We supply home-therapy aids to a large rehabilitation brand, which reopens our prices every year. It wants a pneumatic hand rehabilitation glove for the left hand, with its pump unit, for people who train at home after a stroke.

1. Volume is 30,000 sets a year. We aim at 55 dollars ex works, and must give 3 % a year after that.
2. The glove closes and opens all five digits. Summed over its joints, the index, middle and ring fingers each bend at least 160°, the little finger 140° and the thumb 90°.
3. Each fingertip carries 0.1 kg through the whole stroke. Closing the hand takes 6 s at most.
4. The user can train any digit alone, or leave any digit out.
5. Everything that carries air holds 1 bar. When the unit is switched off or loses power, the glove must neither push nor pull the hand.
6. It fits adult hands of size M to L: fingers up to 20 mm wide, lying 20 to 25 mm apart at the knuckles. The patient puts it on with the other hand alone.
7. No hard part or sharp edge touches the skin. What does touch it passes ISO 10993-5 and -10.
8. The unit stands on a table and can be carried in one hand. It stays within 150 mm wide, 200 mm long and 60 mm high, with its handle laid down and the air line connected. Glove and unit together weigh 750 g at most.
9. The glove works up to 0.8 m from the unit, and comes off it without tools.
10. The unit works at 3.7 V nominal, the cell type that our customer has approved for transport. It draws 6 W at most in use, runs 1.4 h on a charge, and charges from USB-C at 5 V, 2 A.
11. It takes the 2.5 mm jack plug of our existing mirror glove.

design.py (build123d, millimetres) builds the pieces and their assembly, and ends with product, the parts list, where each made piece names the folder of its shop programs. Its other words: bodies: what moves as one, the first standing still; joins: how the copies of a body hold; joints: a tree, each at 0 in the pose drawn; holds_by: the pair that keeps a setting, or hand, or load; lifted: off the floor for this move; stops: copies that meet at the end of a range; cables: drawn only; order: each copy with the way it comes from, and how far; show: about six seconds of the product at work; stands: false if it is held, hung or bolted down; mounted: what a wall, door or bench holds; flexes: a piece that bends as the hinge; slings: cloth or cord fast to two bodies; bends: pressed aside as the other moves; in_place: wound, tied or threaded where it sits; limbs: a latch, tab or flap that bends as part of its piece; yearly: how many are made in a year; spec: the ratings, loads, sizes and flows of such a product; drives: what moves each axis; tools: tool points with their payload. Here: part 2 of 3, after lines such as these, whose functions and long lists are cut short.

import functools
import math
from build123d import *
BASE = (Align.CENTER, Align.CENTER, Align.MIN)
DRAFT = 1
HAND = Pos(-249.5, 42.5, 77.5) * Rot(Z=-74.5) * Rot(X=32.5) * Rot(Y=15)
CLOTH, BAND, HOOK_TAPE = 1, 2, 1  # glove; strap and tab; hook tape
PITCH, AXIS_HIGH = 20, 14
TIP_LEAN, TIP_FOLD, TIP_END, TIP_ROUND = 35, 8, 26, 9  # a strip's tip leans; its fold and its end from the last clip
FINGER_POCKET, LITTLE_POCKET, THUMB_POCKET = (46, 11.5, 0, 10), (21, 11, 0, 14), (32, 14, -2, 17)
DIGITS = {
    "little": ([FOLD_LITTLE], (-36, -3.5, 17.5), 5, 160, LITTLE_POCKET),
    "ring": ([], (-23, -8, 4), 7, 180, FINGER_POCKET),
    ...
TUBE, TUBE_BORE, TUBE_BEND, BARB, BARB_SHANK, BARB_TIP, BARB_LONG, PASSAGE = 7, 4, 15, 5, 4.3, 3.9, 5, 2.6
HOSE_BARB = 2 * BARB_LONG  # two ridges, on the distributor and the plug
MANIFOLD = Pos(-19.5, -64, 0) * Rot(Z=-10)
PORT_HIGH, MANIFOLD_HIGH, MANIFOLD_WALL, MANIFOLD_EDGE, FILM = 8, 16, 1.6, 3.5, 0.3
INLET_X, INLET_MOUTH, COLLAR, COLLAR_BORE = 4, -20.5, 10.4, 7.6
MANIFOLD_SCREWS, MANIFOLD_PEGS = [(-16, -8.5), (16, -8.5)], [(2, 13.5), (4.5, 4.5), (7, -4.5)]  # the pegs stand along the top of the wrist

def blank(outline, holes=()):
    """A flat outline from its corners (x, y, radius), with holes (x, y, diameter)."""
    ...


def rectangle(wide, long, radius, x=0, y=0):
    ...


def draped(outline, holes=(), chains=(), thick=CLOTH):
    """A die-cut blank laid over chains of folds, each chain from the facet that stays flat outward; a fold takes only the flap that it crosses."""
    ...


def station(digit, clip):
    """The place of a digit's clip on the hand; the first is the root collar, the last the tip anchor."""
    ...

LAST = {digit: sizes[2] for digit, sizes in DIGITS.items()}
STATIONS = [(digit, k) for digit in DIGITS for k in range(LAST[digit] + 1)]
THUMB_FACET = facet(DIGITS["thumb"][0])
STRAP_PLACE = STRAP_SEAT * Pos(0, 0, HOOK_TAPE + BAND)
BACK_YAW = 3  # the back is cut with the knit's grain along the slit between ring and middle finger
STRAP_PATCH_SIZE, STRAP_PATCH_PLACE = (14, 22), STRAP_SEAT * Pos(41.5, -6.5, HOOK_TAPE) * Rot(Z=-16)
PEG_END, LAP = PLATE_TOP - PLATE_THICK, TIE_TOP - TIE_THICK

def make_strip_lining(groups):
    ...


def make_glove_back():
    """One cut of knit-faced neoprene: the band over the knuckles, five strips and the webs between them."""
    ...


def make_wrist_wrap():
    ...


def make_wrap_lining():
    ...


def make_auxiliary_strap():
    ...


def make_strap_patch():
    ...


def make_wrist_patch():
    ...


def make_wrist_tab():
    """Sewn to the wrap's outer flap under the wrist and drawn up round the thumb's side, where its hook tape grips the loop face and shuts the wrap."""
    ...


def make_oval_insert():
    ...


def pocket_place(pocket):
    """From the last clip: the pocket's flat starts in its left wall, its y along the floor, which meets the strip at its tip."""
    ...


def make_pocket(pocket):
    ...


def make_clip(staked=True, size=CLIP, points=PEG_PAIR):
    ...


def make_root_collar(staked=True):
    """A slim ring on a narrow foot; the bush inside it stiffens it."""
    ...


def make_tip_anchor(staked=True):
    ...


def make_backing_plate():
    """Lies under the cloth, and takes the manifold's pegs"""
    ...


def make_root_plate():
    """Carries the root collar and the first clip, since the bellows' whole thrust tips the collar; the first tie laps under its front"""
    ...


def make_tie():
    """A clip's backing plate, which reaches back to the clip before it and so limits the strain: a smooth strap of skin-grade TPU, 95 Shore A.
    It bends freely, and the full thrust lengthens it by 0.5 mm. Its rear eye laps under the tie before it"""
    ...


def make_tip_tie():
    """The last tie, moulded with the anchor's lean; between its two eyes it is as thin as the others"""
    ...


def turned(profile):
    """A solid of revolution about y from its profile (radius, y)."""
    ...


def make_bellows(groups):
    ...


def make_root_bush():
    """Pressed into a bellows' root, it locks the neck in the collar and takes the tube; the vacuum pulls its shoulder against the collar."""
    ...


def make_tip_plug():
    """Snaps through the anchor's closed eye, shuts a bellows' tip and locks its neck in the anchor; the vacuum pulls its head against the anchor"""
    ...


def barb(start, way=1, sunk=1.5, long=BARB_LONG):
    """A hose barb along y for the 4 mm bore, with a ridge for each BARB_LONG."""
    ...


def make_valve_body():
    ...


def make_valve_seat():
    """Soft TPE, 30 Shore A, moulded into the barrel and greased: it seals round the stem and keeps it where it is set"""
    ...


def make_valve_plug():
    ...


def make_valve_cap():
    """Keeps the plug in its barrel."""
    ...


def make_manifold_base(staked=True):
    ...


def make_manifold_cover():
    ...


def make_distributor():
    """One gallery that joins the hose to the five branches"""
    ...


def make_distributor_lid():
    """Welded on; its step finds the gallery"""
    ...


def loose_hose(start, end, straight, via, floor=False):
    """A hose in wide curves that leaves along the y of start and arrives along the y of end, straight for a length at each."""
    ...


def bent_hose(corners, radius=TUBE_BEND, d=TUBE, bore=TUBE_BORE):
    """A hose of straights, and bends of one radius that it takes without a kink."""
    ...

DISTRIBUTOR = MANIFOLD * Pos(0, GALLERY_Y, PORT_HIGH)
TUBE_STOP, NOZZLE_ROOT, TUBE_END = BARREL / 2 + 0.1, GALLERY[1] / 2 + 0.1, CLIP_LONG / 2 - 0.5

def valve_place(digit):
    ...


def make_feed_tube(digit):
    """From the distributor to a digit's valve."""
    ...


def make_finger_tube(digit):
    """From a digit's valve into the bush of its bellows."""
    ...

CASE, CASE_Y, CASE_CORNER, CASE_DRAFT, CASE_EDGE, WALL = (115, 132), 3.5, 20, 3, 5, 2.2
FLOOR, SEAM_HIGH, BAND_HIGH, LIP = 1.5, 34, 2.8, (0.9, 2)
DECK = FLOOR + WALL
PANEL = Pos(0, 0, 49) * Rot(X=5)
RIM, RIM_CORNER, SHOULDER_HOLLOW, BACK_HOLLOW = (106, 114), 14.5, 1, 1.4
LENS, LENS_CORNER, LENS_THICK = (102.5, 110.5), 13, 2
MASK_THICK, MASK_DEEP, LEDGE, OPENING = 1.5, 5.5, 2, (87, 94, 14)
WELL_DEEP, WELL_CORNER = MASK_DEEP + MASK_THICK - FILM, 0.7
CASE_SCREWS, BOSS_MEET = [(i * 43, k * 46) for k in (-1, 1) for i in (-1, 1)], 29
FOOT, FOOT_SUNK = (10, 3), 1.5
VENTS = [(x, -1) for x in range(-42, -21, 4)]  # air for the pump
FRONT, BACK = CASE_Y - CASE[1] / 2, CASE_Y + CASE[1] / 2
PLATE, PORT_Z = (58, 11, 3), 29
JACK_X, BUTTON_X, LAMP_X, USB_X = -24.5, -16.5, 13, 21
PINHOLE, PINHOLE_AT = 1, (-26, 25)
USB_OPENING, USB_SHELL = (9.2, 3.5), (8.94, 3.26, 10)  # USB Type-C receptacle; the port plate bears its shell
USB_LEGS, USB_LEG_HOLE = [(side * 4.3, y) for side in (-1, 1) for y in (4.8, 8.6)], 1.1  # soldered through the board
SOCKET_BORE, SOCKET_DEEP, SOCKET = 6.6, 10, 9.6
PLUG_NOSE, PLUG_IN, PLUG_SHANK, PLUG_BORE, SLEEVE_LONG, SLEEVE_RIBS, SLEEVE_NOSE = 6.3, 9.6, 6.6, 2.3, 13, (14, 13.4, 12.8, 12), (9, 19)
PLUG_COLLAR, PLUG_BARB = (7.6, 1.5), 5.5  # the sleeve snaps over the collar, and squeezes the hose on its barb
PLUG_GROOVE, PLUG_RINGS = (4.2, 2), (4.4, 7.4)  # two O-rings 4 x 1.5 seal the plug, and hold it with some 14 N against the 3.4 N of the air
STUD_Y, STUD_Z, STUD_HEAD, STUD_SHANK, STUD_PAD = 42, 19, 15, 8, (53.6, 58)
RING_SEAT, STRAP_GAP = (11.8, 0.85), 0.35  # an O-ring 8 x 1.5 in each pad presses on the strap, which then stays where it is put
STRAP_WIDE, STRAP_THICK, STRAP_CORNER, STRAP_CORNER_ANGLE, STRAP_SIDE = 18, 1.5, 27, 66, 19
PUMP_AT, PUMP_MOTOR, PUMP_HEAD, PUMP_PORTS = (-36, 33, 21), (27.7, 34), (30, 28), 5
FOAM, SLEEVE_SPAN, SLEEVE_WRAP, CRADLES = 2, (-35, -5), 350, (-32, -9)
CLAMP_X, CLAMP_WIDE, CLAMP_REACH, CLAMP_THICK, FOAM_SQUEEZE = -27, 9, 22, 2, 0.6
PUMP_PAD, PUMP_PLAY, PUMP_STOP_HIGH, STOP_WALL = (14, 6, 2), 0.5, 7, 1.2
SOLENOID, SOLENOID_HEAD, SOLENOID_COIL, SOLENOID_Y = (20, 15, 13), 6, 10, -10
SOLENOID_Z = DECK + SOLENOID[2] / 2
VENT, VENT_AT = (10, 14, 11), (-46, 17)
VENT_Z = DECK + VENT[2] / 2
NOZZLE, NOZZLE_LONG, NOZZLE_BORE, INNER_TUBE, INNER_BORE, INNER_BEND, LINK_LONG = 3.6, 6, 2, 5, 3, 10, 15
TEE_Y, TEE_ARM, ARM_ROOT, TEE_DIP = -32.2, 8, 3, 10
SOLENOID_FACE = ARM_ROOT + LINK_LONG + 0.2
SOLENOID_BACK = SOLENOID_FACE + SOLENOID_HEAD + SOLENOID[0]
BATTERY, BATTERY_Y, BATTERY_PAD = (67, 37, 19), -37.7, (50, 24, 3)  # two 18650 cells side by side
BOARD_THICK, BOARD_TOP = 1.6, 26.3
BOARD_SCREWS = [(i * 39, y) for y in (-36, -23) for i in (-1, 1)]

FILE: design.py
BOARD_SIDE = [(6, -48, 1), (6, -59.5, 0.5), (27.2, -59.5, 0.5), (27.2, -57, 1), (36, -57, 1), (36, -40, 1), (52, -40, 2), (52, -18, 2)]
MAIN_BOARD = BOARD_SIDE + [(-x, y, radius) for x, y, radius in reversed(BOARD_SIDE)]
LEAD_Y, USB_MOUTH, JACK_MOUTH, JACK_NOSE = -22, -62, -59.5, 4
SENSOR, SENSOR_PORT, SENSOR_PORT_GAP, SENSOR_BORE = 12, (3, 6.5), 4, 2.5  # XGZP6899D
SENSOR_AT = (25.8, TEE_Y - SENSOR_PORT_GAP / 2)
LEADS = {"pump": (-47, 2, 2.5), "battery": (-24, 5, 2), "valves": (10.8, 6, 2)}  # x, ways, pitch: JST XH (3 A a contact) or PH (2 A)
RIBBON_AT, RIBBON_WAYS = (-8.8, -26), 8  # JST SH, 1 mm pitch
KEYS, KEY_SPRING = [(x, y) for y in (-13.5, -38.5) for x in (-29.5, 0, 29.5)], (8, 0.5)
LAMPS, DIGITS_AT, SEGMENT = [(29, 35.5), (-38, 14), (38, 14)], [(-9, 25), (9, 25)], (7, 2, 11)
DISPLAY_BOARD, DISPLAY_SCREWS = rectangle(83, 90, 12, 0, -0.5), [(-34, 30), (34, 26), (-15, -26), (15, -26)]
DISPLAY = PANEL * Pos(0, 0, -LENS_THICK - MASK_THICK - MASK_DEEP - BOARD_THICK)
DISPLAY_RIBBON = (RIBBON_AT[0], 16)
PILOT_29, CLEAR_29, PILOT_22, CLEAR_22 = 2.3, 3.2, 1.76, 2.5


def lower_form(inset=0.0, past=0.0):
    """The lower shell's outside, or the room in it."""
    grow = past * math.tan(math.radians(CASE_DRAFT)) - inset
    with BuildPart() as form:
        with BuildSketch(Plane((0, CASE_Y, SEAM_HIGH + past))):
            RectangleRounded(CASE[0] + 2 * grow, CASE[1] + 2 * grow, CASE_CORNER + grow)
        extrude(amount=FLOOR + inset - SEAM_HIGH - past, taper=CASE_DRAFT)
        fillet(form.edges().group_by(Axis.Z)[0], CASE_EDGE - inset)
    return form.part


def lip_form(inset, play=0.0):
    with BuildPart() as form:
        with BuildSketch(Plane((0, CASE_Y, SEAM_HIGH))):
            RectangleRounded(CASE[0] - 2 * inset, CASE[1] - 2 * inset, CASE_CORNER - inset)
        extrude(amount=LIP[1] + play, taper=2)
    return form.part


def plate_outline(more=0.0, top=0.0):
    wide, high, corner = PLATE
    return [(-wide / 2 - more, SEAM_HIGH + top, 0), (-wide / 2 - more + 0.3, SEAM_HIGH - high - more, corner + more), (wide / 2 + more - 0.3, SEAM_HIGH - high - more, corner + more), (wide / 2 + more, SEAM_HIGH + top, 0)]


def underside_pockets():
    """Foot recesses over the screws' counterbores."""
    with BuildPart() as pockets:
        with Locations(*[(x, y, FLOOR) for x, y in CASE_SCREWS]):
            Cone(FOOT[0] / 2 + 0.3, FOOT[0] / 2 + 0.2, FOOT_SUNK, align=BASE)
            Cone(3.45, 3.05, BOSS_MEET - 2 - FLOOR, align=BASE)
    return pockets.part


def stud_forms(d, inner, outer):
    with BuildPart() as forms:
        with Locations(*[(side * (inner + outer) / 2, STUD_Y, STUD_Z) for side in (-1, 1)]):
            Cylinder(d / 2, outer - inner, rotation=(0, 90, 0))
    return forms.part


def rib(x, y, wide, long, top):
    """A rib that stands on the lower shell's floor, by its sizes at the top."""
    with BuildPart() as part:
        with BuildSketch(Plane.XY.offset(top)):
            with Locations((x, y)):
                Rectangle(wide, long)
        extrude(amount=DECK - 0.5 - top, taper=-0.6)
    return part.part


def screw_boss(x, y, top, d, pilot, deep):
    with BuildPart() as boss:
        with Locations((x, y, DECK - 0.5)):
            Cone(d / 2 + 0.25, d / 2, top - DECK + 0.5, align=BASE)
        with Locations((x, y, top - deep)):
            Cone(pilot / 2 - 0.009 * deep + 0.04, pilot / 2 + 0.04, deep, align=BASE, mode=Mode.SUBTRACT)
        chamfer(boss.edges().filter_by(GeomType.CIRCLE).group_by(Axis.Z)[-1].sort_by(SortBy.RADIUS)[0], 0.3)
    return boss.part


PUMP_LONG = PUMP_MOTOR[1] + PUMP_HEAD[1]
PUMP_STOPS = [(PUMP_AT[0] - PUMP_PLAY - PUMP_PAD[2], -1), (PUMP_AT[0] + PUMP_LONG + PUMP_PLAY + PUMP_PAD[2], 1)]  # the face that takes a pad, and the side of its gusset
CRADLE_RADIUS = PUMP_MOTOR[0] / 2 + FOAM
CLAMP_SEAT = PUMP_AT[2] + 4
CLAMP_SCREWS = [(CLAMP_X, PUMP_AT[1] + side * CLAMP_REACH) for side in (-1, 1)]
FLANGE_Y = (FRONT + WALL + 0.75, FRONT + WALL + 2.15)


def make_lower_shell():
    with BuildPart() as inside:
        for x in CRADLES:
            add(rib(x, PUMP_AT[1], 1.2, 2 * CRADLE_RADIUS - 2, PUMP_AT[2] - 7))
        with Locations(Vector(PUMP_AT) + (0, 0, FOAM_SQUEEZE)):
            Cylinder(CRADLE_RADIUS, 100, rotation=(0, 90, 0), mode=Mode.SUBTRACT)
        for x, side in PUMP_STOPS:
            add(rib(x + side * STOP_WALL / 2, PUMP_AT[1], STOP_WALL, PUMP_PAD[0], DECK + PUMP_STOP_HIGH))
            add(rib(x + side * (PUMP_STOP_HIGH + 1) / 2, PUMP_AT[1], PUMP_STOP_HIGH, STOP_WALL, DECK + PUMP_STOP_HIGH))
        for x, y in CLAMP_SCREWS:
            add(screw_boss(x, y, CLAMP_SEAT, 6, PILOT_29, 14))
        for x, y in BOARD_SCREWS:
            add(screw_boss(x, y, BOARD_TOP - BOARD_THICK, 4.8, PILOT_22, 7))
            add(rib(math.copysign(BATTERY[0] / 2 + 2.2, x), y, 3.6, 1.1, DECK + 13))  # ties the boss in, and stops the battery's end
        add(rib(VENT_AT[0] + VENT[0] / 2 + 0.65, VENT_AT[1] + 3.5, 1, 7, DECK + 4))
        add(rib(VENT_AT[0] - 1, VENT_AT[1] - 0.65, 7, 1, DECK + 2.5))
        for side in (-1, 1):
            for way, high in ((-1, 12), (1, 4)):  # they hold a solenoid valve; the front one stops the battery too
                add(rib(side * (SOLENOID_BACK - SOLENOID[0] / 2), SOLENOID_Y + way * (SOLENOID[1] / 2 + 0.8), 14, 1.1, DECK + high))
            add(rib(side * 22, FRONT + 3.6, 1.2, 4.8, BOARD_TOP - BOARD_THICK))
            add(rib(side * (STUD_PAD[0] + 1.3), STUD_Y, 2, 13, STUD_Z + 7))
        with Locations((0, FLANGE_Y[1] + 0.1, SEAM_HIGH - PLATE[1] - 2.5)):
            Box(50, 10, 10, align=(Align.CENTER, Align.MAX, Align.MIN), mode=Mode.SUBTRACT)
        with Locations(*[(x, y, DECK - 0.5) for x, y in CASE_SCREWS]):
            Cone(4.95, 4.55, BOSS_MEET + 1.5 - DECK + 0.5, align=BASE)
            Cone(7.2, 6.6, FOOT_SUNK + 0.5, align=BASE)
        with Locations(*[(x, y, BOSS_MEET) for x, y in CASE_SCREWS]):
            Cone(3.25, 3.45, 2, align=BASE, mode=Mode.SUBTRACT)
        add(lower_form(WALL / 2), mode=Mode.INTERSECT)
    with BuildPart() as shell:
        add(lower_form())
        add(lip_form(WALL - LIP[0] + 0.05))
        add(lower_form(WALL, LIP[1] + 1), mode=Mode.SUBTRACT)
        add(inside.part)
        add(stud_forms(STRAP_WIDE - 4, CASE[0] / 2 - 2, STUD_PAD[1]))
        add(stud_forms(STUD_SHANK + 0.3, STUD_PAD[0] - 1, STUD_PAD[1] + 1), mode=Mode.SUBTRACT)
        add(stud_forms(RING_SEAT[0], STUD_PAD[1] - RING_SEAT[1], STUD_PAD[1] + 1), mode=Mode.SUBTRACT)
        extrude(Plane.XZ.offset(-FRONT + 1) * blank(plate_outline(0.1, LIP[1] + 1)), WALL + 1.7, (0, 1, 0), mode=Mode.SUBTRACT)
        add(underside_pockets(), mode=Mode.SUBTRACT)
        with Locations(*[(x, y, BOSS_MEET) for x, y in CASE_SCREWS]):
            Cylinder(CLEAR_29 / 2, 6, mode=Mode.SUBTRACT)
        with BuildSketch(Plane.XY.offset(DECK + 0.5)):
            with Locations(*VENTS):
                SlotOverall(14, 1.8, rotation=90)
        extrude(amount=-WALL - 1, taper=2, mode=Mode.SUBTRACT)
    return shell.part


def girth(plane, wide, long, corner):
    """A rounded rectangle whose long sides are parted in six, so that a loft follows their twist."""
    edges = []
    for edge in Wire.make_rect(wide, long).fillet_2d(corner, Wire.make_rect(wide, long).vertices()).order_edges():
        parts = 6 if edge.geom_type == GeomType.LINE and abs(edge.center().X) > 1 else 1
        edges += [edge.trim(k / parts, (k + 1) / parts) for k in range(parts)]
    return plane * Wire(edges)


def upper_form(inset=0.0, top=0.0, past=0.0):
    """The upper shell's outside, or the room in it: a low band, then a hollow shoulder up to the sloping rim."""
    band, high = (*CASE, CASE_CORNER), BAND_HIGH - 0.4 * inset
    half_way = [(a + b) / 2 - k * SHOULDER_HOLLOW for a, b, k in zip(band, (*RIM, RIM_CORNER), (2, 2, 1))]
    half_way[1] -= BACK_HOLLOW
    middle = Plane(Pos(0, CASE_Y / 2 - BACK_HOLLOW / 2, (SEAM_HIGH + BAND_HIGH + PANEL.position.Z) / 2) * Rot(X=PANEL.orientation.X / 2))
    sections = ((Plane((0, CASE_Y, SEAM_HIGH + high)), band, 0), (middle, half_way, 0.3), (Plane(PANEL), (*RIM, RIM_CORNER), 0.1))
    with BuildPart() as form:
        with BuildSketch(sections[0][0]):
            RectangleRounded(band[0] - 2 * inset, band[1] - 2 * inset, band[2] - inset)
        extrude(amount=-high - past)
        add(Solid.make_loft([girth(plane, wide - 2 * inset * (1 + more), long - 2 * inset * (1 + more), corner - inset) for plane, (wide, long, corner), more in sections]))
        if top:
            split(bisect_by=Plane(PANEL).offset(-top), keep=Keep.BOTTOM)
    return form.part


RECESS = LENS_THICK + MASK_THICK


def make_upper_shell():
    with BuildPart() as bosses:
        with Locations(*[(x, y, BOSS_MEET) for x, y in CASE_SCREWS]):
            Cone(3.1, 3.4, 30, align=BASE)
        split(bisect_by=Plane(PANEL).offset(-RECESS - LEDGE / 2), keep=Keep.BOTTOM)
    with BuildPart() as room:  # rounded where the lens's ledge meets the wall
        add(upper_form(WALL, RECESS + LEDGE, 1))
        fillet(room.faces().filter_by(Plane(PANEL)).edges(), WALL / 2)
    with BuildPart() as shell:
        add(upper_form())
        add(room.part, mode=Mode.SUBTRACT)
        add(lip_form(WALL - LIP[0] - 0.03, 0.1), mode=Mode.SUBTRACT)
        add(bosses.part)
        with BuildSketch(Plane(PANEL).offset(-RECESS)):
            RectangleRounded(LENS[0] + 0.2, LENS[1] + 0.2, LENS_CORNER + 0.1)
        extrude(amount=RECESS + 1, taper=-6, mode=Mode.SUBTRACT)
        with BuildSketch(Plane(PANEL)):
            RectangleRounded(*OPENING)
        extrude(amount=-RECESS - LEDGE - 1, mode=Mode.SUBTRACT)
        for x, y in CASE_SCREWS:
            with Locations((x, y, BOSS_MEET)):
                Cone(PILOT_29 / 2 + 0.06, PILOT_29 / 2 - 0.09, 10 + 4 * (y > 0), align=BASE, mode=Mode.SUBTRACT)
                Cone(PILOT_29 / 2 + 0.4, PILOT_29 / 2 - 0.1, 0.5, align=BASE, mode=Mode.SUBTRACT)
    return shell.part


LENS_BLANK = (rectangle(*LENS, LENS_CORNER), [], [], LENS_THICK)


def make_lens():
    return draped(*LENS_BLANK)


DIFFUSER = (rectangle(*OPENING), [], [], FILM)


def make_diffuser():
    """Opal film on the back of the lens: each well lights its whole mouth on it, which is read from any side"""
    return draped(*DIFFUSER)


SEGMENTS = [(x + dx * SEGMENT[2] / 2, y + dy * SEGMENT[2] / 2, turn) for x, y in DIGITS_AT for dx, dy, turn in ((0, 2, 0), (1, 1, 90), (1, -1, 90), (0, -2, 0), (-1, -1, 90), (-1, 1, 90), (0, 0, 0))]


def make_light_mask():
    """Carries the display board under the lens: an opaque white well for each key, lamp and segment throws its light on the diffuser"""
    under = -RECESS
    with BuildPart() as mask:
        with BuildSketch(Plane.XY.offset(under)):
            RectangleRounded(*LENS, LENS_CORNER)
        extrude(amount=MASK_THICK)
        with BuildSketch(Plane.XY.offset(-LENS_THICK)):
            RectangleRounded(*OPENING)
            offset(amount=0.3)
        extrude(amount=-FILM, mode=Mode.SUBTRACT)
        with BuildSketch(Plane.XY.offset(under)):
            with Locations(*KEYS):
                Circle(KEY_SPRING[0] / 2 + 1.7)
            with Locations(*LAMPS):
                Circle(3.3)
            with Locations(*DISPLAY_SCREWS):
                Circle(2.4)
            with Locations(*DIGITS_AT):
                RectangleRounded(SEGMENT[2] + SEGMENT[1] + 2.8, 2 * SEGMENT[2] + SEGMENT[1] + 2.8, 3)
        extrude(amount=-MASK_DEEP, taper=DRAFT)
        with BuildSketch(Plane.XY.offset(under - MASK_DEEP)):
            with Locations(*KEYS):
                Circle(KEY_SPRING[0] / 2 + 0.55)
            with Locations(*LAMPS):
                Circle(2.15)
            for x, y, turn in SEGMENTS:
                with Locations((x, y)):
                    RectangleRounded(SEGMENT[0], SEGMENT[1] + 0.3, WELL_CORNER, rotation=turn)
        extrude(amount=MASK_DEEP + MASK_THICK, taper=DRAFT, mode=Mode.SUBTRACT)
        with BuildSketch(Plane.XY.offset(under - MASK_DEEP)):
            with Locations(*[(x, y + side * SEGMENT[2] / 2) for x, y in DIGITS_AT for side in (-1, 1)]):
                RectangleRounded(SEGMENT[2] - SEGMENT[1] - 2.8, SEGMENT[2] - SEGMENT[1] - 2.8, WELL_CORNER)
        extrude(amount=MASK_DEEP, taper=DRAFT, mode=Mode.SUBTRACT)
        with Locations(*[(x, y, under - MASK_DEEP) for x, y in DISPLAY_SCREWS]):
            Cylinder(PILOT_22 / 2, MASK_DEEP + 0.4, align=BASE, mode=Mode.SUBTRACT)
    return mask.part


USB_Z = BOARD_TOP + USB_SHELL[1] / 2
SOCKET_END = FRONT + SOCKET_DEEP + 2
SOCKET_BARB = ((0, 0), (3.3, 0), (3.3, 4.5), (3.9, 4.5), (3.3, NOZZLE_LONG + 1), (0, NOZZLE_LONG + 1))  # diameter and length, for the 3 mm bore


def make_port_plate():
    """Drops into the lower shell's front wall, and carries the air socket."""
    face = Plane(Pos(0, FRONT, SEAM_HIGH) * Rot(X=90 + CASE_DRAFT) * Pos(0, -SEAM_HIGH, 0))
    with BuildPart() as plate:
        extrude(Plane.XZ.offset(-FRONT + 1) * blank(plate_outline()), FLANGE_Y[0] - FRONT + 1, (0, 1, 0))
        split(bisect_by=face, keep=Keep.BOTTOM)
        with BuildSketch(Plane.XZ.offset(-FLANGE_Y[0])):  # flange
            add(blank(plate_outline(2.5)))
            add(blank(plate_outline(-0.8, 1)), mode=Mode.SUBTRACT)
        extrude(amount=FLANGE_Y[0] - FLANGE_Y[1])
        with Locations((0, 0, PORT_Z)):
            add(turned([(0, FRONT + 1), (SOCKET / 2, FRONT + 1), (SOCKET / 2 - 0.2, SOCKET_END), (0, SOCKET_END)]))
            add(turned([(d / 2, SOCKET_END + y) for d, y in SOCKET_BARB]))
            add(socket_bore(), mode=Mode.SUBTRACT)
        with BuildSketch(Plane.XZ.offset(-FRONT + 1)):
            with Locations((USB_X, USB_Z)):
                SlotOverall(*USB_OPENING)
            for x, d in ((JACK_X, JACK_NOSE + 0.5), (BUTTON_X, 6.5), (LAMP_X, 1.6)):
                with Locations((x, PORT_Z)):
                    Circle(d / 2)
            with Locations(PINHOLE_AT):
                Circle(PINHOLE / 2)
        extrude(amount=FRONT - 1 - FLANGE_Y[0], mode=Mode.SUBTRACT)
    return plate.part


def socket_bore():
    end = SOCKET_END + NOZZLE_LONG + 1
    return turned([(0, FRONT - 1), (SOCKET_BORE / 2 + 0.6, FRONT - 1), (SOCKET_BORE / 2 + 0.6, FRONT + 0.4), (SOCKET_BORE / 2 + 0.05, FRONT + 1.4), (SOCKET_BORE / 2 - 0.05, FRONT + SOCKET_DEEP), (0.9, FRONT + SOCKET_DEEP + 0.6), (0.82, end), (0, end)])


PLUG = Pos(0, FRONT, PORT_Z)
PLUG_END = PLUG_BARB + HOSE_BARB


def plug_passage():
    return turned([(0, PLUG_IN), (PLUG_BORE / 2, PLUG_IN), (PLUG_BORE / 2 - 0.15, -PLUG_BARB), (PLUG_BORE / 2, -PLUG_END), (0, -PLUG_END)])


def shank_profile():
    """The plug's shank and collar, from the port plate outward."""
    shank, collar, start = PLUG_SHANK / 2, PLUG_COLLAR[0] / 2, PLUG_COLLAR[1] - PLUG_BARB
    return [(shank, 0), (shank, start), (collar, start), (collar, start - 0.6), (shank, -PLUG_BARB)]


def make_hose_plug():
    (root, wide), nose = PLUG_GROOVE, PLUG_NOSE / 2
    grooves = [(radius, y + side * wide / 2) for y in reversed(PLUG_RINGS) for radius, side in ((nose, 1), (root / 2, 1), (root / 2, -1), (nose, -1))]
    with BuildPart() as plug:
        add(turned([(0, PLUG_IN), (nose - 0.4, PLUG_IN), (nose, PLUG_IN - 0.5), *grooves, (nose, 0), *shank_profile(), (0, -PLUG_BARB)]))
        add(barb(PLUG_BARB, -1, long=HOSE_BARB))
        add(plug_passage(), mode=Mode.SUBTRACT)
    return plug.part


def sleeve_bore():
    return turned([(0, 0), *shank_profile(), (PLUG_SHANK / 2 + 0.15, -SLEEVE_NOSE[1]), (0, -SLEEVE_NOSE[1])])


def make_plug_sleeve():
    """The hose's bend relief."""
    step, (nose, long) = SLEEVE_LONG / (len(SLEEVE_RIBS) - 0.35), SLEEVE_NOSE
    with BuildPart() as sleeve:
        add(turned([(0, 0), (SLEEVE_RIBS[0] / 2 - 1.5, 0), (nose / 2, -long), (0, -long)]))
        fillet(sleeve.edges().filter_by(GeomType.CIRCLE).sort_by(Axis.Y)[0], 0.6)
        for k, d in enumerate(SLEEVE_RIBS):
            with BuildSketch():
                with Locations((2, -k * step)):
                    RectangleRounded(d / 2 - 2, 0.65 * step, 0.9, align=(Align.MIN, Align.MAX))
            revolve(axis=Axis.Y)
        add(sleeve_bore(), mode=Mode.SUBTRACT)
    return sleeve.part


STUD_NECK = STRAP_THICK + STRAP_GAP
STRAP_OUT = STUD_PAD[1] + STUD_NECK


def stud_core():
    inner = STUD_PAD[0] - STUD_PAD[1] - 2
    return turned([(0, inner), (1.7, inner), (1.5, STUD_NECK + 0.8), (0, STUD_NECK + 0.8)])


def make_strap_stud():
    """Along y, from the pad that it passes; the groove takes a DIN 6799 clip of size 6."""
    inner, head = STUD_PAD[0] - STUD_PAD[1], STUD_HEAD / 2
    with BuildPart() as stud:
        with BuildSketch():
            with BuildLine():
                Polyline((head, STUD_NECK + 1.2), (head, STUD_NECK + 0.15), (STUD_SHANK / 2, STUD_NECK), (STUD_SHANK / 2, inner + 0.3), (3, inner + 0.3), (3, inner - 0.5), (STUD_SHANK / 2, inner - 0.5), (STUD_SHANK / 2, inner - 1.6), (STUD_SHANK / 2 - 0.4, inner - 2), (0, inner - 2), (0, STUD_NECK + 3))
                TangentArc((0, STUD_NECK + 3), (head, STUD_NECK + 1.2), tangent=(1, 0))
            make_face()
        revolve(axis=Axis.Y)
        add(stud_core(), mode=Mode.SUBTRACT)
    return stud.part


def strap_pattern():
    """The strap runs back from the left stud, round two corners and a wide bow, to the right stud."""
    corner, outside = math.radians(STRAP_CORNER_ANGLE), STRAP_CORNER + STRAP_THICK
    bow = (STRAP_OUT - outside * (1 - math.cos(corner)) - 3 * math.sin(corner)) / math.cos(corner) - STRAP_THICK
    folds, run = [], STRAP_SIDE - 3
    for angle, radius in ((STRAP_CORNER_ANGLE, STRAP_CORNER), (180 - 2 * STRAP_CORNER_ANGLE, bow), (STRAP_CORNER_ANGLE, STRAP_CORNER)):
        wide = math.radians(angle) * (radius + STRAP_THICK / 2)
        folds.append((run + 3 + wide / 2, 0, 0, angle, radius))
        run += 3 + wide
    long = run + STRAP_SIDE
    return rectangle(long + STRAP_WIDE, STRAP_WIDE, STRAP_WIDE / 2 - 0.2, long / 2), [(x, 0, STUD_SHANK + 0.2) for x in (0, long)], [folds], STRAP_THICK


def make_carrying_strap():
    return draped(*strap_pattern())


def make_pump_sleeve():
    """A strip of foam wound round the motor"""
    with BuildPart() as sleeve:
        with BuildSketch(Plane.XZ):
            with Locations((PUMP_MOTOR[0] / 2, 0)):
                Rectangle(FOAM, SLEEVE_SPAN[1] - SLEEVE_SPAN[0], align=(Align.MIN, Align.MIN))
        revolve(axis=Axis.Z, revolution_arc=SLEEVE_WRAP)
    return sleeve.part


BATTERY_PAD_BLANK = (rectangle(*BATTERY_PAD[:2], 2), [], [], BATTERY_PAD[2])


def make_battery_pad():
    """Pressed on the pack by the main board"""
    return draped(*BATTERY_PAD_BLANK)


PUMP_PAD_BLANK = (rectangle(*PUMP_PAD[:2], 1), [], [], PUMP_PAD[2])


def make_pump_pad():
    """On the stop at each end of the pump"""
    return draped(*PUMP_PAD_BLANK)


def clamp_form(radius, low, reach):
    with BuildSketch(Plane.YZ) as form:
        with Locations((0, PUMP_AT[2] - CLAMP_SEAT - FOAM_SQUEEZE)):
            Circle(radius)
        with Locations((0, low)):
            Rectangle(2 * reach, 10, align=(Align.CENTER, Align.MAX))
    return form.sketch


def make_pump_clamp():
    """A saddle over the foam"""
    with BuildPart() as clamp:
        extrude(clamp_form(CRADLE_RADIUS + CLAMP_THICK, CLAMP_THICK, CLAMP_REACH + 3.5), CLAMP_WIDE / 2, both=True)
        extrude(clamp_form(CRADLE_RADIUS, 0, 2 * CLAMP_REACH), CLAMP_WIDE, both=True, mode=Mode.SUBTRACT)
        split(bisect_by=Plane.XY)
        with BuildSketch():
            RectangleRounded(CLAMP_WIDE - 0.1, 2 * CLAMP_REACH + 6.9, 2)
        extrude(amount=CRADLE_RADIUS, taper=DRAFT, mode=Mode.INTERSECT)
        with GridLocations(0, 2 * CLAMP_REACH, 1, 2):
            Cylinder(CLEAR_29 / 2, 10, mode=Mode.SUBTRACT)
    return clamp.part


MAIN_BLANK = (MAIN_BOARD, [(x, y, CLEAR_22) for x, y in BOARD_SCREWS])
DISPLAY_BLANK = (DISPLAY_BOARD, [(x, y, CLEAR_22) for x, y in DISPLAY_SCREWS])


def make_main_board():
    """Charger, main switch, controller, pressure sensor and the four outputs"""
    with BuildPart() as board:
        extrude(blank(*MAIN_BLANK), BOARD_THICK)
        with Locations((USB_X, USB_MOUTH)), Locations(*USB_LEGS):
            Cylinder(USB_LEG_HOLE / 2, BOARD_THICK, align=BASE, mode=Mode.SUBTRACT)
    return board.part


def make_display_board():
    """Touch keys, timer digits and lamps"""
    with BuildPart() as board:
        extrude(blank(*DISPLAY_BLANK), BOARD_THICK)
    return board.part


def make_touch_spring():
    """From its pad to the diffuser under the lens"""
    with BuildPart() as spring:
        Cylinder(KEY_SPRING[0] / 2, WELL_DEEP, align=BASE)
        Cylinder(KEY_SPRING[0] / 2 - KEY_SPRING[1], 2 * RECESS + 2 * MASK_DEEP, mode=Mode.SUBTRACT)
    return spring.part


# Bought parts
def rod(start, way, long, d):
    return Solid.make_cylinder(d / 2, long, Plane(start, z_dir=way))


TAB_AT = 9


def make_pump():
    """Diaphragm pump along x: motor, eccentric housing, valve plates; delivery above, suction below."""
    with BuildPart() as pump:
        add(rod((0, 0, 0), (1, 0, 0), PUMP_MOTOR[1], PUMP_MOTOR[0]))
        chamfer(pump.edges().filter_by(GeomType.CIRCLE).sort_by(Axis.X)[0], 0.8)
        add(rod((0, 0, 0), (-1, 0, 0), 1.5, 8))
        add(rod((PUMP_MOTOR[1], 0, 0), (1, 0, 0), PUMP_HEAD[1], PUMP_HEAD[0] - 1))
        for start, long in ((0, 17), (19, 2.5), (23.5, 4.5)):
            add(rod((PUMP_MOTOR[1] + start, 0, 0), (1, 0, 0), long, PUMP_HEAD[0]))
        for side in (-1, 1):
            add(rod((PUMP_LONG, side * 11, 0), (1, 0, 0), 1.5, 4))
            add(rod((PUMP_LONG, 0, side * PUMP_PORTS), (1, 0, 0), NOZZLE_LONG + 1, NOZZLE + 0.2))
            add(rod((PUMP_LONG - 3, 0, side * PUMP_PORTS), (1, 0, 0), NOZZLE_LONG + 4, NOZZLE_BORE), mode=Mode.SUBTRACT)
            with Locations((-1.5, 0, side * TAB_AT)):
                Box(3, 2, 0.5)
    return pump.part


def make_solenoid_valve():
    """Three ports: the common one on the head's side, the normally shut one in front, the normally open one behind."""
    long, wide, high = SOLENOID
    head = long + SOLENOID_HEAD / 2
    with BuildPart() as valve:
        Box(long, wide, high, align=(Align.MIN, Align.CENTER, Align.CENTER))
        with Locations((long / 2, 0, 0)):
            Box(long - 2, wide, high - 2, mode=Mode.SUBTRACT)
        add(rod((0, 0, 0), (1, 0, 0), long + SOLENOID_HEAD, SOLENOID_COIL))
        ports = (((0, 0, 0), (-1, 0, 0), NOZZLE_LONG), ((head, 0, 0), (1, 0, 0), SOLENOID_HEAD / 2 + NOZZLE_LONG), ((head, 0, 0), (0, 1, 0), SOLENOID_COIL / 2 + NOZZLE_LONG))
        for start, way, reach in ports:
            add(rod(start, way, reach, NOZZLE))
        for start, way, reach in ports:
            add(rod(Vector(start) - Vector(way) * NOZZLE_BORE / 2, way, reach + 2, NOZZLE_BORE - 0.2 * way[1]), mode=Mode.SUBTRACT)
    return valve.part


def make_vent_valve():
    """Its nozzle points to -y; without current the air leaves through its frame."""
    wide, long, high = VENT
    with BuildPart() as valve:
        Box(wide, long, high, align=(Align.CENTER, Align.MIN, Align.CENTER))
        with Locations((0, long / 2, 0)):
            Box(wide, long - 2, high - 2, mode=Mode.SUBTRACT)
        add(rod((0, 0, 0), (0, 1, 0), long, high - 3))
        add(rod((0, 0, 0), (0, -1, 0), NOZZLE_LONG, NOZZLE))
        add(rod((0, 2, 0), (0, -1, 0), NOZZLE_LONG + 2, NOZZLE_BORE), mode=Mode.SUBTRACT)
    return valve.part


def connector(ways):
    with BuildPart() as part:
        Box(INNER_TUBE + 0.6, INNER_TUBE + 0.6, INNER_TUBE - 0.4)
        for way in ways:
            add(rod((0, 0, 0), way, TEE_ARM, NOZZLE))
        Box(NOZZLE_BORE + 0.4, NOZZLE_BORE + 0.4, NOZZLE_BORE + 0.4, mode=Mode.SUBTRACT)
        for way in ways:
            add(rod((0, 0, 0), way, TEE_ARM, NOZZLE_BORE), mode=Mode.SUBTRACT)
    return part.part


def make_tee():
    return connector([(0, -1, 0), (0, 1, 0), (1, 0, 0)])

def make_cross():
    return connector([(0, -1, 0), (0, 1, 0), (1, 0, 0), (-1, 0, 0)])


def make_relief_valve():
    return turned([(0, 3), (NOZZLE_BORE / 2, 3), (NOZZLE_BORE / 2, -NOZZLE_LONG), (NOZZLE / 2, -NOZZLE_LONG), (NOZZLE / 2, 0), (4, 0), (4, 7), (3, 7), (3, 8.5), (1, 8.5), (1, 6), (0, 6)])


def make_link_tube(bore=INNER_BORE):
    return turned([(bore / 2, 0), (INNER_TUBE / 2, 0), (INNER_TUBE / 2, LINK_LONG), (bore / 2, LINK_LONG)])


def inner_tube(*corners):
    return bent_hose(corners, INNER_BEND, INNER_TUBE, INNER_BORE)


# The pump's nozzles lead to the common ports: delivery to the right valve, suction to the left. Their shut ports face each other across a tee, whose branch rises to the cross.
PUMP_FACE = PUMP_AT[0] + PUMP_LONG + 1
PUMP_TURN = PUMP_FACE + NOZZLE_LONG + INNER_BEND + 0.2
COMMON_X, COMMON_Y = SOLENOID_FACE + SOLENOID_HEAD / 2, SOLENOID_Y + SOLENOID_COIL / 2 + 0.3
CROSS_AT, LOWER_TEE = (0, SOLENOID_Y, PORT_Z), Pos(0, SOLENOID_Y, SOLENOID_Z) * Rot(X=-TEE_DIP)


def make_delivery_tube():
    y, z = PUMP_AT[1], PUMP_AT[2] + PUMP_PORTS
    return inner_tube((PUMP_FACE, y, z), (PUMP_TURN, y, z), (PUMP_TURN, 14, z), (COMMON_X, 10, SOLENOID_Z), (COMMON_X, COMMON_Y, SOLENOID_Z))


def make_suction_tube():
    y, z, run = PUMP_AT[1], PUMP_AT[2] - PUMP_PORTS, 14
    return inner_tube((PUMP_FACE, y, z), (PUMP_TURN, y, z), (PUMP_TURN, run, DECK + 4), (-COMMON_X, run, SOLENOID_Z), (-COMMON_X, COMMON_Y, SOLENOID_Z))


def make_riser_tube():
    start, low = [(LOWER_TEE * Pos(0, y)).position for y in (ARM_ROOT, TEE_ARM + INNER_BEND + 2)]
    return inner_tube(start, low, (0, low.Y, PORT_Z), (0, SOLENOID_Y + ARM_ROOT, PORT_Z))


def make_vent_tube():
    x, y = VENT_AT
    return inner_tube((-ARM_ROOT, SOLENOID_Y, PORT_Z), (x, SOLENOID_Y, PORT_Z), (x, y - NOZZLE_LONG - 5, VENT_Z), (x, y - 0.3, VENT_Z))


HOSE_RUN = [(-352, 34, 30), (-385, 26, 15), (-409, -12, 3.5), (-406, -110, 3.5), (-350, -260, 3.5), (-230, -360, 3.5), (-95, -355, 3.5), (-18, -265, 6), (0, -170, 17), (0, -120, 25.5)]


def make_main_hose():
    return loose_hose(HAND * DISTRIBUTOR * Pos(-INLET_X, -NOZZLE_ROOT) * Rot(Z=180), PLUG * Pos(0, -PLUG_BARB - 0.1), (-INLET_MOUTH - NOZZLE_ROOT, SLEEVE_NOSE[1] - PLUG_BARB), HOSE_RUN, floor=True)


def make_battery():
    with BuildPart() as pack:
        with BuildSketch(Plane.YZ):
            SlotOverall(*BATTERY[1:])
        extrude(amount=BATTERY[0] / 2, both=True)
        fillet(pack.edges().filter_by(Axis.X, reverse=True), 1)
    return pack.part


def make_pressure_sensor():
    """Stands on the main board, its ports toward -x: one takes the tube, the other is open to the room."""
    high, (barb_d, long) = PORT_Z - BOARD_TOP, SENSOR_PORT
    port = turned([(0.5, 0), (1.2, 0), (1.2, long - 3), (barb_d / 2, long - 3), (1.2, long), (0.5, long)])
    with BuildPart() as sensor:
        Box(SENSOR, SENSOR, 2 * high, align=BASE)
        for side in (-1, 1):
            add(Pos(-SENSOR / 2, side * SENSOR_PORT_GAP / 2, high) * Rot(Z=90) * port)
    return sensor.part


def make_usb_socket():
    """Its mouth at y = 0, toward -y."""
    wide, high, long = USB_SHELL
    with BuildPart() as socket_:
        with BuildSketch(Plane.XZ):
            with Locations((0, high / 2)):
                SlotOverall(wide, high)
        extrude(amount=-long)
        with BuildSketch(Plane.XZ):
            with Locations((0, high / 2)):
                SlotOverall(8.34, 2.56)
                Rectangle(6.7, 0.7, mode=Mode.SUBTRACT)
        extrude(amount=-6.2, mode=Mode.SUBTRACT)
        with Locations(*[(x, y, -1.2) for x, y in USB_LEGS]):
            Box(0.3, 0.9, 1.2 + high / 2, align=BASE)
    return socket_.part


def make_mirror_jack():
    """Takes the 2.5 mm plug of a mirror glove."""
    high = PORT_Z - BOARD_TOP
    with BuildPart() as jack:
        Box(5, 11, high + 2, align=(Align.CENTER, Align.MIN, Align.MIN))
        add(rod((0, 0, high), (0, -1, 0), 2.7, JACK_NOSE))
        add(rod((0, -3, high), (0, 1, 0), 13, 2.6), mode=Mode.SUBTRACT)
    return jack.part


def make_power_button():
    """A tact switch: its 0.25 mm of travel are less than the cap stands proud of the port plate. The main board latches it."""
    high = PORT_Z - BOARD_TOP
    with BuildPart() as button:
        add(rod((0, -0.6, high), (0, -1, 0), 2.8, 6))
        fillet(button.edges().filter_by(GeomType.CIRCLE).sort_by(Axis.Y)[0], 0.6)
        add(rod((0, 0, high), (0, -1, 0), 1, 3.2))
        Box(6, 3.6, high + 3, align=(Align.CENTER, Align.MIN, Align.MIN))
    return button.part


def lead_socket(ways, pitch):
    """A side-entry JST header, open toward +y, with the slot for its plug's key."""
    with BuildPart() as header:
        Box((ways + 1.95) * pitch, 3 * pitch, 2.75 * pitch, align=BASE)
        with Locations((0, pitch / 2, 0.3 * pitch)):
            Box((ways + 0.95) * pitch, 2 * pitch, 2 * pitch, align=BASE, mode=Mode.SUBTRACT)
            Box(pitch, 2 * pitch, 3 * pitch, align=BASE, mode=Mode.SUBTRACT)
    return header.part


def lead_plug(ways, pitch):
    with BuildPart() as plug:
        with Locations((0, pitch, 0.3 * pitch)):
            Box((ways + 0.95) * pitch, 3 * pitch, 2 * pitch, align=BASE)
            Box(0.9 * pitch, 3 * pitch, 2.5 * pitch, align=BASE)
    return plug.part


def make_tapping_screw(d, long):
    head, high = round(1.9 * d, 1), round(0.83 * d, 1)
    with BuildPart() as screw:
        with BuildSketch(Plane.XZ):
            Polygon((0, -long), (0.1 * d, -long), (d / 2, 0.8 * d - long), (d / 2, 0), (head / 2, 0), (head / 2, 0.57 * high), (0.33 * head, high), (0, high), align=None)
        revolve(axis=Axis.Z)
        with Locations((0, 0, high)):
            for turn in (0, 90):
                Box(0.55 * head, 0.2 * d, high, rotation=(0, 0, turn), mode=Mode.SUBTRACT)
    return screw.part


def make_circlip():
    with BuildPart() as clip:
        with BuildSketch():
            Circle(6)
            Circle(3, mode=Mode.SUBTRACT)
            Polygon((0, -2.65), (3, -2.65), (6, -3.6), (6, 3.6), (3, 2.65), (0, 2.65), align=None, mode=Mode.SUBTRACT)
        extrude(amount=0.7)
    return clip.part


def make_foot():
    with BuildPart() as foot:
        with Locations((0, 0, -FOOT[1])):
            Cone(4.2, FOOT[0] / 2, FOOT[1], align=BASE)
    return foot.part


def make_o_ring(bore, cord):
    with BuildPart() as ring:
        Torus((bore + cord) / 2, cord / 2)
    return ring.part


# Where the copies stand. Clips and ties are listed as (digit, clip); the root collar and the first clip stand still.
LONG_DIGITS, SHORT_DIGITS = ["ring", "middle", "index"], ["little", "thumb"]
CLIPS = [(digit, k) for digit, k in STATIONS if 0 < k < LAST[digit]]
TIES = [(digit, k) for digit, k in CLIPS if k > 1]
HINGES = [(digit, k) for digit, k in STATIONS if k > 1]  # between clips k - 1 and k
ON_AXIS = Pos(0, 0, AXIS_HIGH)
ON_BOARD = Pos(0, 0, BOARD_TOP)
STUDS = [Pos(side * STUD_PAD[1], STUD_Y, STUD_Z) * Rot(Z=-90 * side) for side in (-1, 1)]
SOLENOIDS = [Pos(0, SOLENOID_Y, SOLENOID_Z) * Rot(Y=turn) * Pos(-SOLENOID_BACK, 0) for turn in (180, 0)]
RELIEF_LINK = Pos(CROSS_AT) * Rot(Z=-90) * Pos(0, ARM_ROOT)
LINKS = [Pos(0, y, PORT_Z) for y in (TEE_Y - ARM_ROOT - LINK_LONG, TEE_Y + ARM_ROOT)] + [RELIEF_LINK] + [LOWER_TEE * Rot(Z=turn) * Pos(0, ARM_ROOT) for turn in (-90, 90)]
PUMP_PADS = [Pos(x - side * PUMP_PAD[2], PUMP_AT[1], DECK + PUMP_STOP_HIGH - PUMP_PAD[1] / 2) * Rot(Z=-90 * side) * Rot(X=90) for x, side in PUMP_STOPS]
LEAD_PLACES = {name: ON_BOARD * Pos(sizes[0], LEAD_Y) for name, sizes in LEADS.items()}
RIBBON_PLACES = [ON_BOARD * Pos(*RIBBON_AT), DISPLAY * Pos(*DISPLAY_RIBBON) * Rot(X=180)]


def on_hand(digit, clip):
    return HAND * station(digit, clip)


def pocket_on(digit):
    return on_hand(digit, LAST[digit] - 1) * pocket_place(DIGITS[digit][4])


if __name__ == "__main__":
    bush, collar, clip, anchor, root_plate = make_root_bush(), make_root_collar(), make_clip(), make_tip_anchor(), make_root_plate()
    long_bellows, short_bellows = make_bellows(LAST["middle"]), make_bellows(LAST["thumb"])
    long_lining, short_lining = make_strip_lining(LAST["middle"]), make_strip_lining(LAST["thumb"])
    tie, tip_tie, tip_plug, finger_pocket = make_tie(), make_tip_tie(), make_tip_plug(), make_pocket(FINGER_POCKET)
    valve_body, valve_seat, valve_plug, valve_cap = make_valve_body(), make_valve_seat(), make_valve_plug(), make_valve_cap()
    big_screw, small_screw = make_tapping_screw(2.9, 9.5), make_tapping_screw(2.2, 6.5)
    stud, circlip, foot, solenoid, link, spring = make_strap_stud(), make_circlip(), make_foot(), make_solenoid_valve(), make_link_tube(), make_touch_spring()
    plug_ring, strap_ring, tee, pump_pad = make_o_ring(4, 1.5), make_o_ring(8, 1.5), make_tee(), make_pump_pad()
    ribbon_socket, ribbon_plug = lead_socket(RIBBON_WAYS, 1), lead_plug(RIBBON_WAYS, 1)
    assembly = Compound(children=[
        HAND * make_wrist_wrap(),  # Wrist wrap-1
        HAND * Rot(Z=BACK_YAW) * make_glove_back(),  # Glove back-1
        HAND * THUMB_FACET * Pos(0, 0, HOOK_TAPE) * make_wrist_patch(),  # Wrist hook patch-1
        HAND * THUMB_FACET * Pos(0, 0, HOOK_TAPE + BAND) * make_wrist_tab(),  # Wrist tab-1
        HAND * STRAP_PLACE * make_auxiliary_strap(),  # Auxiliary strap-1
        HAND * STRAP_PATCH_PLACE * make_strap_patch(),  # Strap hook patch-1
        HAND * Pos(0, 0, -CLOTH) * make_wrap_lining(),  # Wrap lining-1
        *[pocket_on(digit) * finger_pocket for digit in LONG_DIGITS],  # Finger pocket
        pocket_on("little") * make_pocket(LITTLE_POCKET),  # Little pocket-1
        pocket_on("thumb") * make_pocket(THUMB_POCKET),  # Thumb pocket-1
        *[on_hand(digit, 0) * collar for digit in DIGITS],  # Root collar
        *[on_hand(*place) * clip for place in CLIPS],  # Clip
        *[on_hand(digit, LAST[digit]) * anchor for digit in DIGITS],  # Tip anchor
        *[on_hand(digit, 0) * root_plate for digit in DIGITS],  # Root plate
        *[on_hand(digit, k - 1) * tie for digit, k in TIES],  # Tie
        *[on_hand(digit, LAST[digit] - 1) * tip_tie for digit in DIGITS],  # Tip tie
        *[on_hand(digit, 0) * Pos(0, 0, PEG_END) * long_lining for digit in LONG_DIGITS],  # Long lining
        *[on_hand(digit, 0) * Pos(0, 0, PEG_END) * short_lining for digit in SHORT_DIGITS],  # Short lining
        *[on_hand(digit, 0) * ON_AXIS * long_bellows for digit in LONG_DIGITS],  # Long bellows
        *[on_hand(digit, 0) * ON_AXIS * short_bellows for digit in SHORT_DIGITS],  # Short bellows
        *[on_hand(digit, 0) * ON_AXIS * bush for digit in DIGITS],  # Root bush
        *[on_hand(digit, LAST[digit]) * ON_AXIS * tip_plug for digit in DIGITS],  # Tip plug
        *[HAND * valve_place(digit) * valve_body for digit in DIGITS],  # Valve body
        *[HAND * valve_place(digit) * valve_plug for digit in DIGITS],  # Valve plug
        *[HAND * valve_place(digit) * valve_cap for digit in DIGITS],  # Valve cap
        *[HAND * valve_place(digit) * valve_seat for digit in DIGITS],  # Valve seat
        HAND * make_feed_tube("little"),  # Little feed tube-1
        HAND * make_feed_tube("ring"),  # Ring feed tube-1
        HAND * make_feed_tube("middle"),  # Middle feed tube-1
        HAND * make_feed_tube("index"),  # Index feed tube-1
        HAND * make_feed_tube("thumb"),  # Thumb feed tube-1
        HAND * make_finger_tube("little"),  # Little tube-1
        HAND * make_finger_tube("ring"),  # Ring tube-1
        HAND * make_finger_tube("middle"),  # Middle tube-1
        HAND * make_finger_tube("index"),  # Index tube-1
        HAND * make_finger_tube("thumb"),  # Thumb tube-1
        HAND * MANIFOLD * make_manifold_base(),  # Manifold base-1
        HAND * MANIFOLD * make_backing_plate(),  # Backing plate-1
        HAND * MANIFOLD * make_manifold_cover(),  # Manifold cover-1
        HAND * MANIFOLD * Pos(0, 0, MANIFOLD_HIGH) * make_oval_insert(),  # Oval insert-1
        HAND * DISTRIBUTOR * make_distributor(),  # Distributor-1
        HAND * DISTRIBUTOR * make_distributor_lid(),  # Distributor lid-1
        *[HAND * MANIFOLD * Pos(x, y, PORT_HIGH - 3.2) * Rot(X=180) * small_screw for x, y in MANIFOLD_SCREWS],  # Small screw
        make_main_hose(),  # Main hose-1
        PLUG * make_hose_plug(),  # Hose plug-1
        PLUG * make_plug_sleeve(),  # Plug sleeve-1
        *[PLUG * Pos(0, y) * Rot(X=90) * plug_ring for y in PLUG_RINGS],  # Plug O-ring
        make_lower_shell(),  # Lower shell-1
        make_upper_shell(),  # Upper shell-1
        make_port_plate(),  # Port plate-1
        PANEL * make_lens(),  # Lens-1
        PANEL * Pos(0, 0, -LENS_THICK) * make_diffuser(),  # Diffuser-1
        PANEL * make_light_mask(),  # Light mask-1
        DISPLAY * make_display_board(),  # Display board-1
        *[DISPLAY * Pos(x, y, BOARD_THICK) * spring for x, y in KEYS],  # Touch spring
        *[DISPLAY * Pos(x, y) * Rot(X=180) * small_screw for x, y in DISPLAY_SCREWS],  # Small screw
        Pos(-STRAP_OUT, STUD_Y, STUD_Z) * Rot(Z=90) * Rot(X=-90) * make_carrying_strap(),  # Carrying strap-1
        *[place * stud for place in STUDS],  # Strap stud
        *[place * Pos(0, (STRAP_GAP - RING_SEAT[1]) / 2) * Rot(X=90) * strap_ring for place in STUDS],  # Strap O-ring
        *[place * Pos(0, STUD_PAD[0] - STUD_PAD[1] + 0.25) * Rot(X=90) * Rot(Z=-90) * circlip for place in STUDS],  # Circlip
        *[Pos(x, y, BOSS_MEET - 2) * Rot(X=180) * big_screw for x, y in CASE_SCREWS],  # Case screw
        *[Pos(x, y, FLOOR + FOOT_SUNK) * foot for x, y in CASE_SCREWS],  # Foot
        Pos(PUMP_AT) * make_pump(),  # Pump-1
        Pos(SLEEVE_SPAN[0], *PUMP_AT[1:]) * Rot(Y=90) * Rot(Z=95) * make_pump_sleeve(),  # Pump sleeve-1
        Pos(CLAMP_X, PUMP_AT[1], CLAMP_SEAT) * make_pump_clamp(),  # Pump clamp-1
        *[Pos(x, y, CLAMP_SEAT + CLAMP_THICK) * big_screw for x, y in CLAMP_SCREWS],  # Case screw
        *[place * pump_pad for place in PUMP_PADS],  # Pump pad
        *[place * solenoid for place in SOLENOIDS],  # Solenoid valve
        Pos(*VENT_AT, VENT_Z) * make_vent_valve(),  # Vent valve-1
        Pos(0, TEE_Y, PORT_Z) * tee,  # Tee-1
        LOWER_TEE * Rot(Z=90) * tee,  # Tee-2
        Pos(CROSS_AT) * make_cross(),  # Cross-1
        RELIEF_LINK * Pos(0, LINK_LONG + 0.2) * make_relief_valve(),  # Relief valve-1
        *[place * link for place in LINKS],  # Link tube
        Pos(ARM_ROOT, TEE_Y, PORT_Z) * Rot(Z=-90) * make_link_tube(SENSOR_BORE),  # Sensor tube-1
        make_delivery_tube(),  # Delivery tube-1
        make_suction_tube(),  # Suction tube-1
        make_riser_tube(),  # Riser tube-1
        make_vent_tube(),  # Vent tube-1
        Pos(0, BATTERY_Y, DECK + BATTERY[2] / 2) * make_battery(),  # Battery pack-1
        Pos(0, BATTERY_Y + 3, DECK + BATTERY[2] + BATTERY_PAD[2]) * make_battery_pad(),  # Battery pad-1
        Pos(0, 0, BOARD_TOP - BOARD_THICK) * make_main_board(),  # Main board-1
        *[ON_BOARD * Pos(x, y) * small_screw for x, y in BOARD_SCREWS],  # Small screw
        ON_BOARD * Pos(*SENSOR_AT) * make_pressure_sensor(),  # Pressure sensor-1
        ON_BOARD * Pos(USB_X, USB_MOUTH) * make_usb_socket(),  # USB socket-1
        ON_BOARD * Pos(JACK_X, JACK_MOUTH) * make_mirror_jack(),  # Mirror jack-1
        ON_BOARD * Pos(BUTTON_X, JACK_MOUTH) * make_power_button(),  # Power button-1
        LEAD_PLACES["pump"] * lead_socket(*LEADS["pump"][1:]),  # Pump socket-1
        LEAD_PLACES["pump"] * lead_plug(*LEADS["pump"][1:]),  # Pump plug-1
        LEAD_PLACES["battery"] * lead_socket(*LEADS["battery"][1:]),  # Battery socket-1
        LEAD_PLACES["battery"] * lead_plug(*LEADS["battery"][1:]),  # Battery plug-1
        LEAD_PLACES["valves"] * lead_socket(*LEADS["valves"][1:]),  # Solenoid socket-1
        LEAD_PLACES["valves"] * lead_plug(*LEADS["valves"][1:]),  # Solenoid plug-1
        *[place * ribbon_socket for place in RIBBON_PLACES],  # Ribbon socket
        *[place * ribbon_plug for place in RIBBON_PLACES],  # Ribbon plug
    ])


def at(place, x=0, y=0, z=0):
    return list((place * Pos(x, y, z)).position)


def toward(place, x=0, y=0, z=0):
    return list(Vector(at(place, x, y, z)) - place.position)


def copies(name, count, first=1):
    return [f"{name}-{k}" for k in range(first, first + count)]


NUMBER = {digit: k + 1 for k, digit in enumerate(DIGITS)}


def hinge_of(digit, k):
    """The first is the knuckle."""
    return f"{digit} {k - 1}" if k > 2 else strip_of(digit)


def strip_of(digit):
    """A digit's flap of the glove's back. It bends at the knuckle, and is the digit's first link."""
    return f"{digit} strip"


def link_of(digit, k):
    return f"{digit} link {k - 1}" if k > 2 else strip_of(digit) if k == 2 else "frame"


def clip_of(digit, k):
    return f"Clip-{CLIPS.index((digit, k)) + 1}" if (digit, k) in CLIPS else f"{'Tip anchor' if k else 'Root collar'}-{NUMBER[digit]}"


def plate_of(digit, k):
    """What ties that clip to the one before it."""
    return f"Tie-{TIES.index((digit, k)) + 1}" if (digit, k) in TIES else f"{'Root plate' if k < 2 else 'Tip tie'}-{NUMBER[digit]}"


def by_length(name, digit):
    return f"Long {name}-{LONG_DIGITS.index(digit) + 1}" if digit in LONG_DIGITS else f"Short {name}-{SHORT_DIGITS.index(digit) + 1}"


bellows_of, lining_of = functools.partial(by_length, "bellows"), functools.partial(by_length, "lining")


def pocket_of(digit):
    return f"Finger pocket-{LONG_DIGITS.index(digit) + 1}" if digit in LONG_DIGITS else f"{digit.title()} pocket-1"


def mouth_of(digit):
    """The first clip over a digit's pocket."""
    return LAST[digit] - 1 - DIGITS[digit][4][0] // PITCH


def on_link(digit, k):
    return [clip_of(digit, k), plate_of(digit, k), *[f"Tip plug-{NUMBER[digit]}"] * (k == LAST[digit])]


def bent_along(digit):
    """Each long soft piece of a digit, with the pieces that hold it and bend it as the finger curls."""
    hard = [f"Root bush-{NUMBER[digit]}", *[clip_of(digit, k) for k in range(LAST[digit] + 1)], f"Tip plug-{NUMBER[digit]}"]
    starts = {bellows_of(digit): 0, lining_of(digit): 2, strip_of(digit): 3, pocket_of(digit): mouth_of(digit) + 1}
    return [[soft, name] for soft, first in starts.items() for name in hard[first:]] + [[strip_of(digit), plate_of(digit, k)] for k in range(2, LAST[digit] + 1)]


TIP_RANGE = (-20, 30)  # about the tip's lean
# The part of the back that each strip takes, from its knuckle on
STRIP_BOXES = {"thumb": [[52, -7, -90], [130, 70, -8]], "index": [[17.4, 18, -40], [63, 160, 5]], "middle": [[-12, 29, -30], [17.4, 160, 5]],
               "ring": [[-39.2, 25, -30], [-12, 160, 5]], "little": [[-100, 26, -50], [-39.2, 120, 5]]}
ROLLS = {"little": 26, "ring": 6, "middle": -6}  # a strip that rolls round the hand's edge lies so many degrees off its finger's joints, which stay side by side


def stroke(digit):
    """How far each soft hinge but the last bends in a full fist."""
    return math.ceil((DIGITS[digit][3] - TIP_RANGE[1] + TIP_RANGE[0]) / (LAST[digit] - 2))


def hinge_range(digit, k):
    return list(TIP_RANGE) if k == LAST[digit] else [0, stroke(digit)]


def soft_hinge(digit, k):
    """It lies in the tie, across the strip."""
    place = on_hand(digit, k - 1)
    return {"name": hinge_of(digit, k), "at": at(place, 0, TIP_FOLD if k == LAST[digit] else PITCH / 2, LAP), "axis": toward(place * Rot(Y=ROLLS.get(digit, 0)), x=-1), "range": hinge_range(digit, k)}


GRASP = {7: (0.55, 0.5, 1, 1, 0.55, 0.2), 5: (0.4, 0.7, 0.8, 0.4)}  # the share of each hinge's stroke round a ball, by the groups of folds


def curled(share, digits=DIGITS):
    return {hinge_of(digit, k): round(hinge_range(digit, k)[1] * GRASP[LAST[digit]][k - 2] * share) for digit, k in HINGES if digit in digits}


def made(material, finish, **more):
    return {"material": material, "finish": finish, **more}


def bought(name, finish, material, grams=None, **more):
    return {"bought": name, "finish": finish, "material": material, **({"grams": grams} if grams else {}), **more}


ORANGE, RUST, BLACK, WHITE = "#f58536 fabric", "#a8481a fabric", "#141416 fabric", "white plastic"
MADE = {
    **{name: made("fabric", BLACK) for name in ("Wrist wrap", "Wrist tab", "Wrist hook patch", "Strap hook patch", "Wrap lining")},  # the wrap is a soft laminate
    **{name: made("rubber CR", ORANGE) for name in ("Glove back", "Auxiliary strap")},  # neoprene faced with stretch knit
    **{name: made("fabric", ORANGE) for name in ("Long lining", "Short lining", "Finger pocket", "Little pocket", "Thumb pocket")},
    **{name: made("PP", "#1c1d20 plastic", set=True) for name in ("Root collar", "Clip", "Tip anchor")}, **{name: made("PA6-GF30", "#1c1d20 plastic") for name in ("Root plate", "Backing plate")},
    **{name: made("TPU", "#1c1d20 plastic", flexible=True) for name in ("Tie", "Tip tie")}, **{name: made("ABS", "#1c1d20 plastic") for name in ("Root bush", "Tip plug")},
    **{name: made("silicone", "#121214 plastic", flexible=True) for name in ("Long bellows", "Short bellows")},
    **{name: made("PP", WHITE) for name in ("Valve body", "Distributor", "Distributor lid")}, "Valve plug": made("HDPE", WHITE), "Valve cap": made("HDPE", WHITE), "Valve seat": made("TPE", "white rubber"),
    **{name: made("ABS", WHITE) for name in ("Manifold cover", "Lower shell", "Upper shell", "Port plate", "Strap stud", "Pump clamp")}, "Manifold base": made("ABS", WHITE, set=True),
    "Oval insert": made("PC", "#2b2c30 plastic"), "Hose plug": made("PP-GF30", "black plastic"), "Plug sleeve": made("TPE", "black rubber"),
    "Lens": made("PC", "#08080a plastic"), "Diffuser": made("PC", WHITE), "Light mask": made("ABS", WHITE), "Carrying strap": made("PVC", "#141416 plastic"),  # the strap is of soft PVC
    **{name: made("foam", "dark grey foam") for name in ("Pump sleeve", "Pump pad", "Battery pad")}, "Touch spring": made("stainless steel 304", "stainless steel"),
    "Main board": made("FR4", "green"), "Display board": made("FR4", "green"),
}
GLOVE_TUBE, UNIT_TUBE = bought("soft polyurethane hose 4 x 7, cut to length", "black rubber", "TPU", tube=TUBE), bought("silicone hose 3 x 5, cut to length", "#e4e4dc rubber", "silicone", tube=INNER_TUBE)
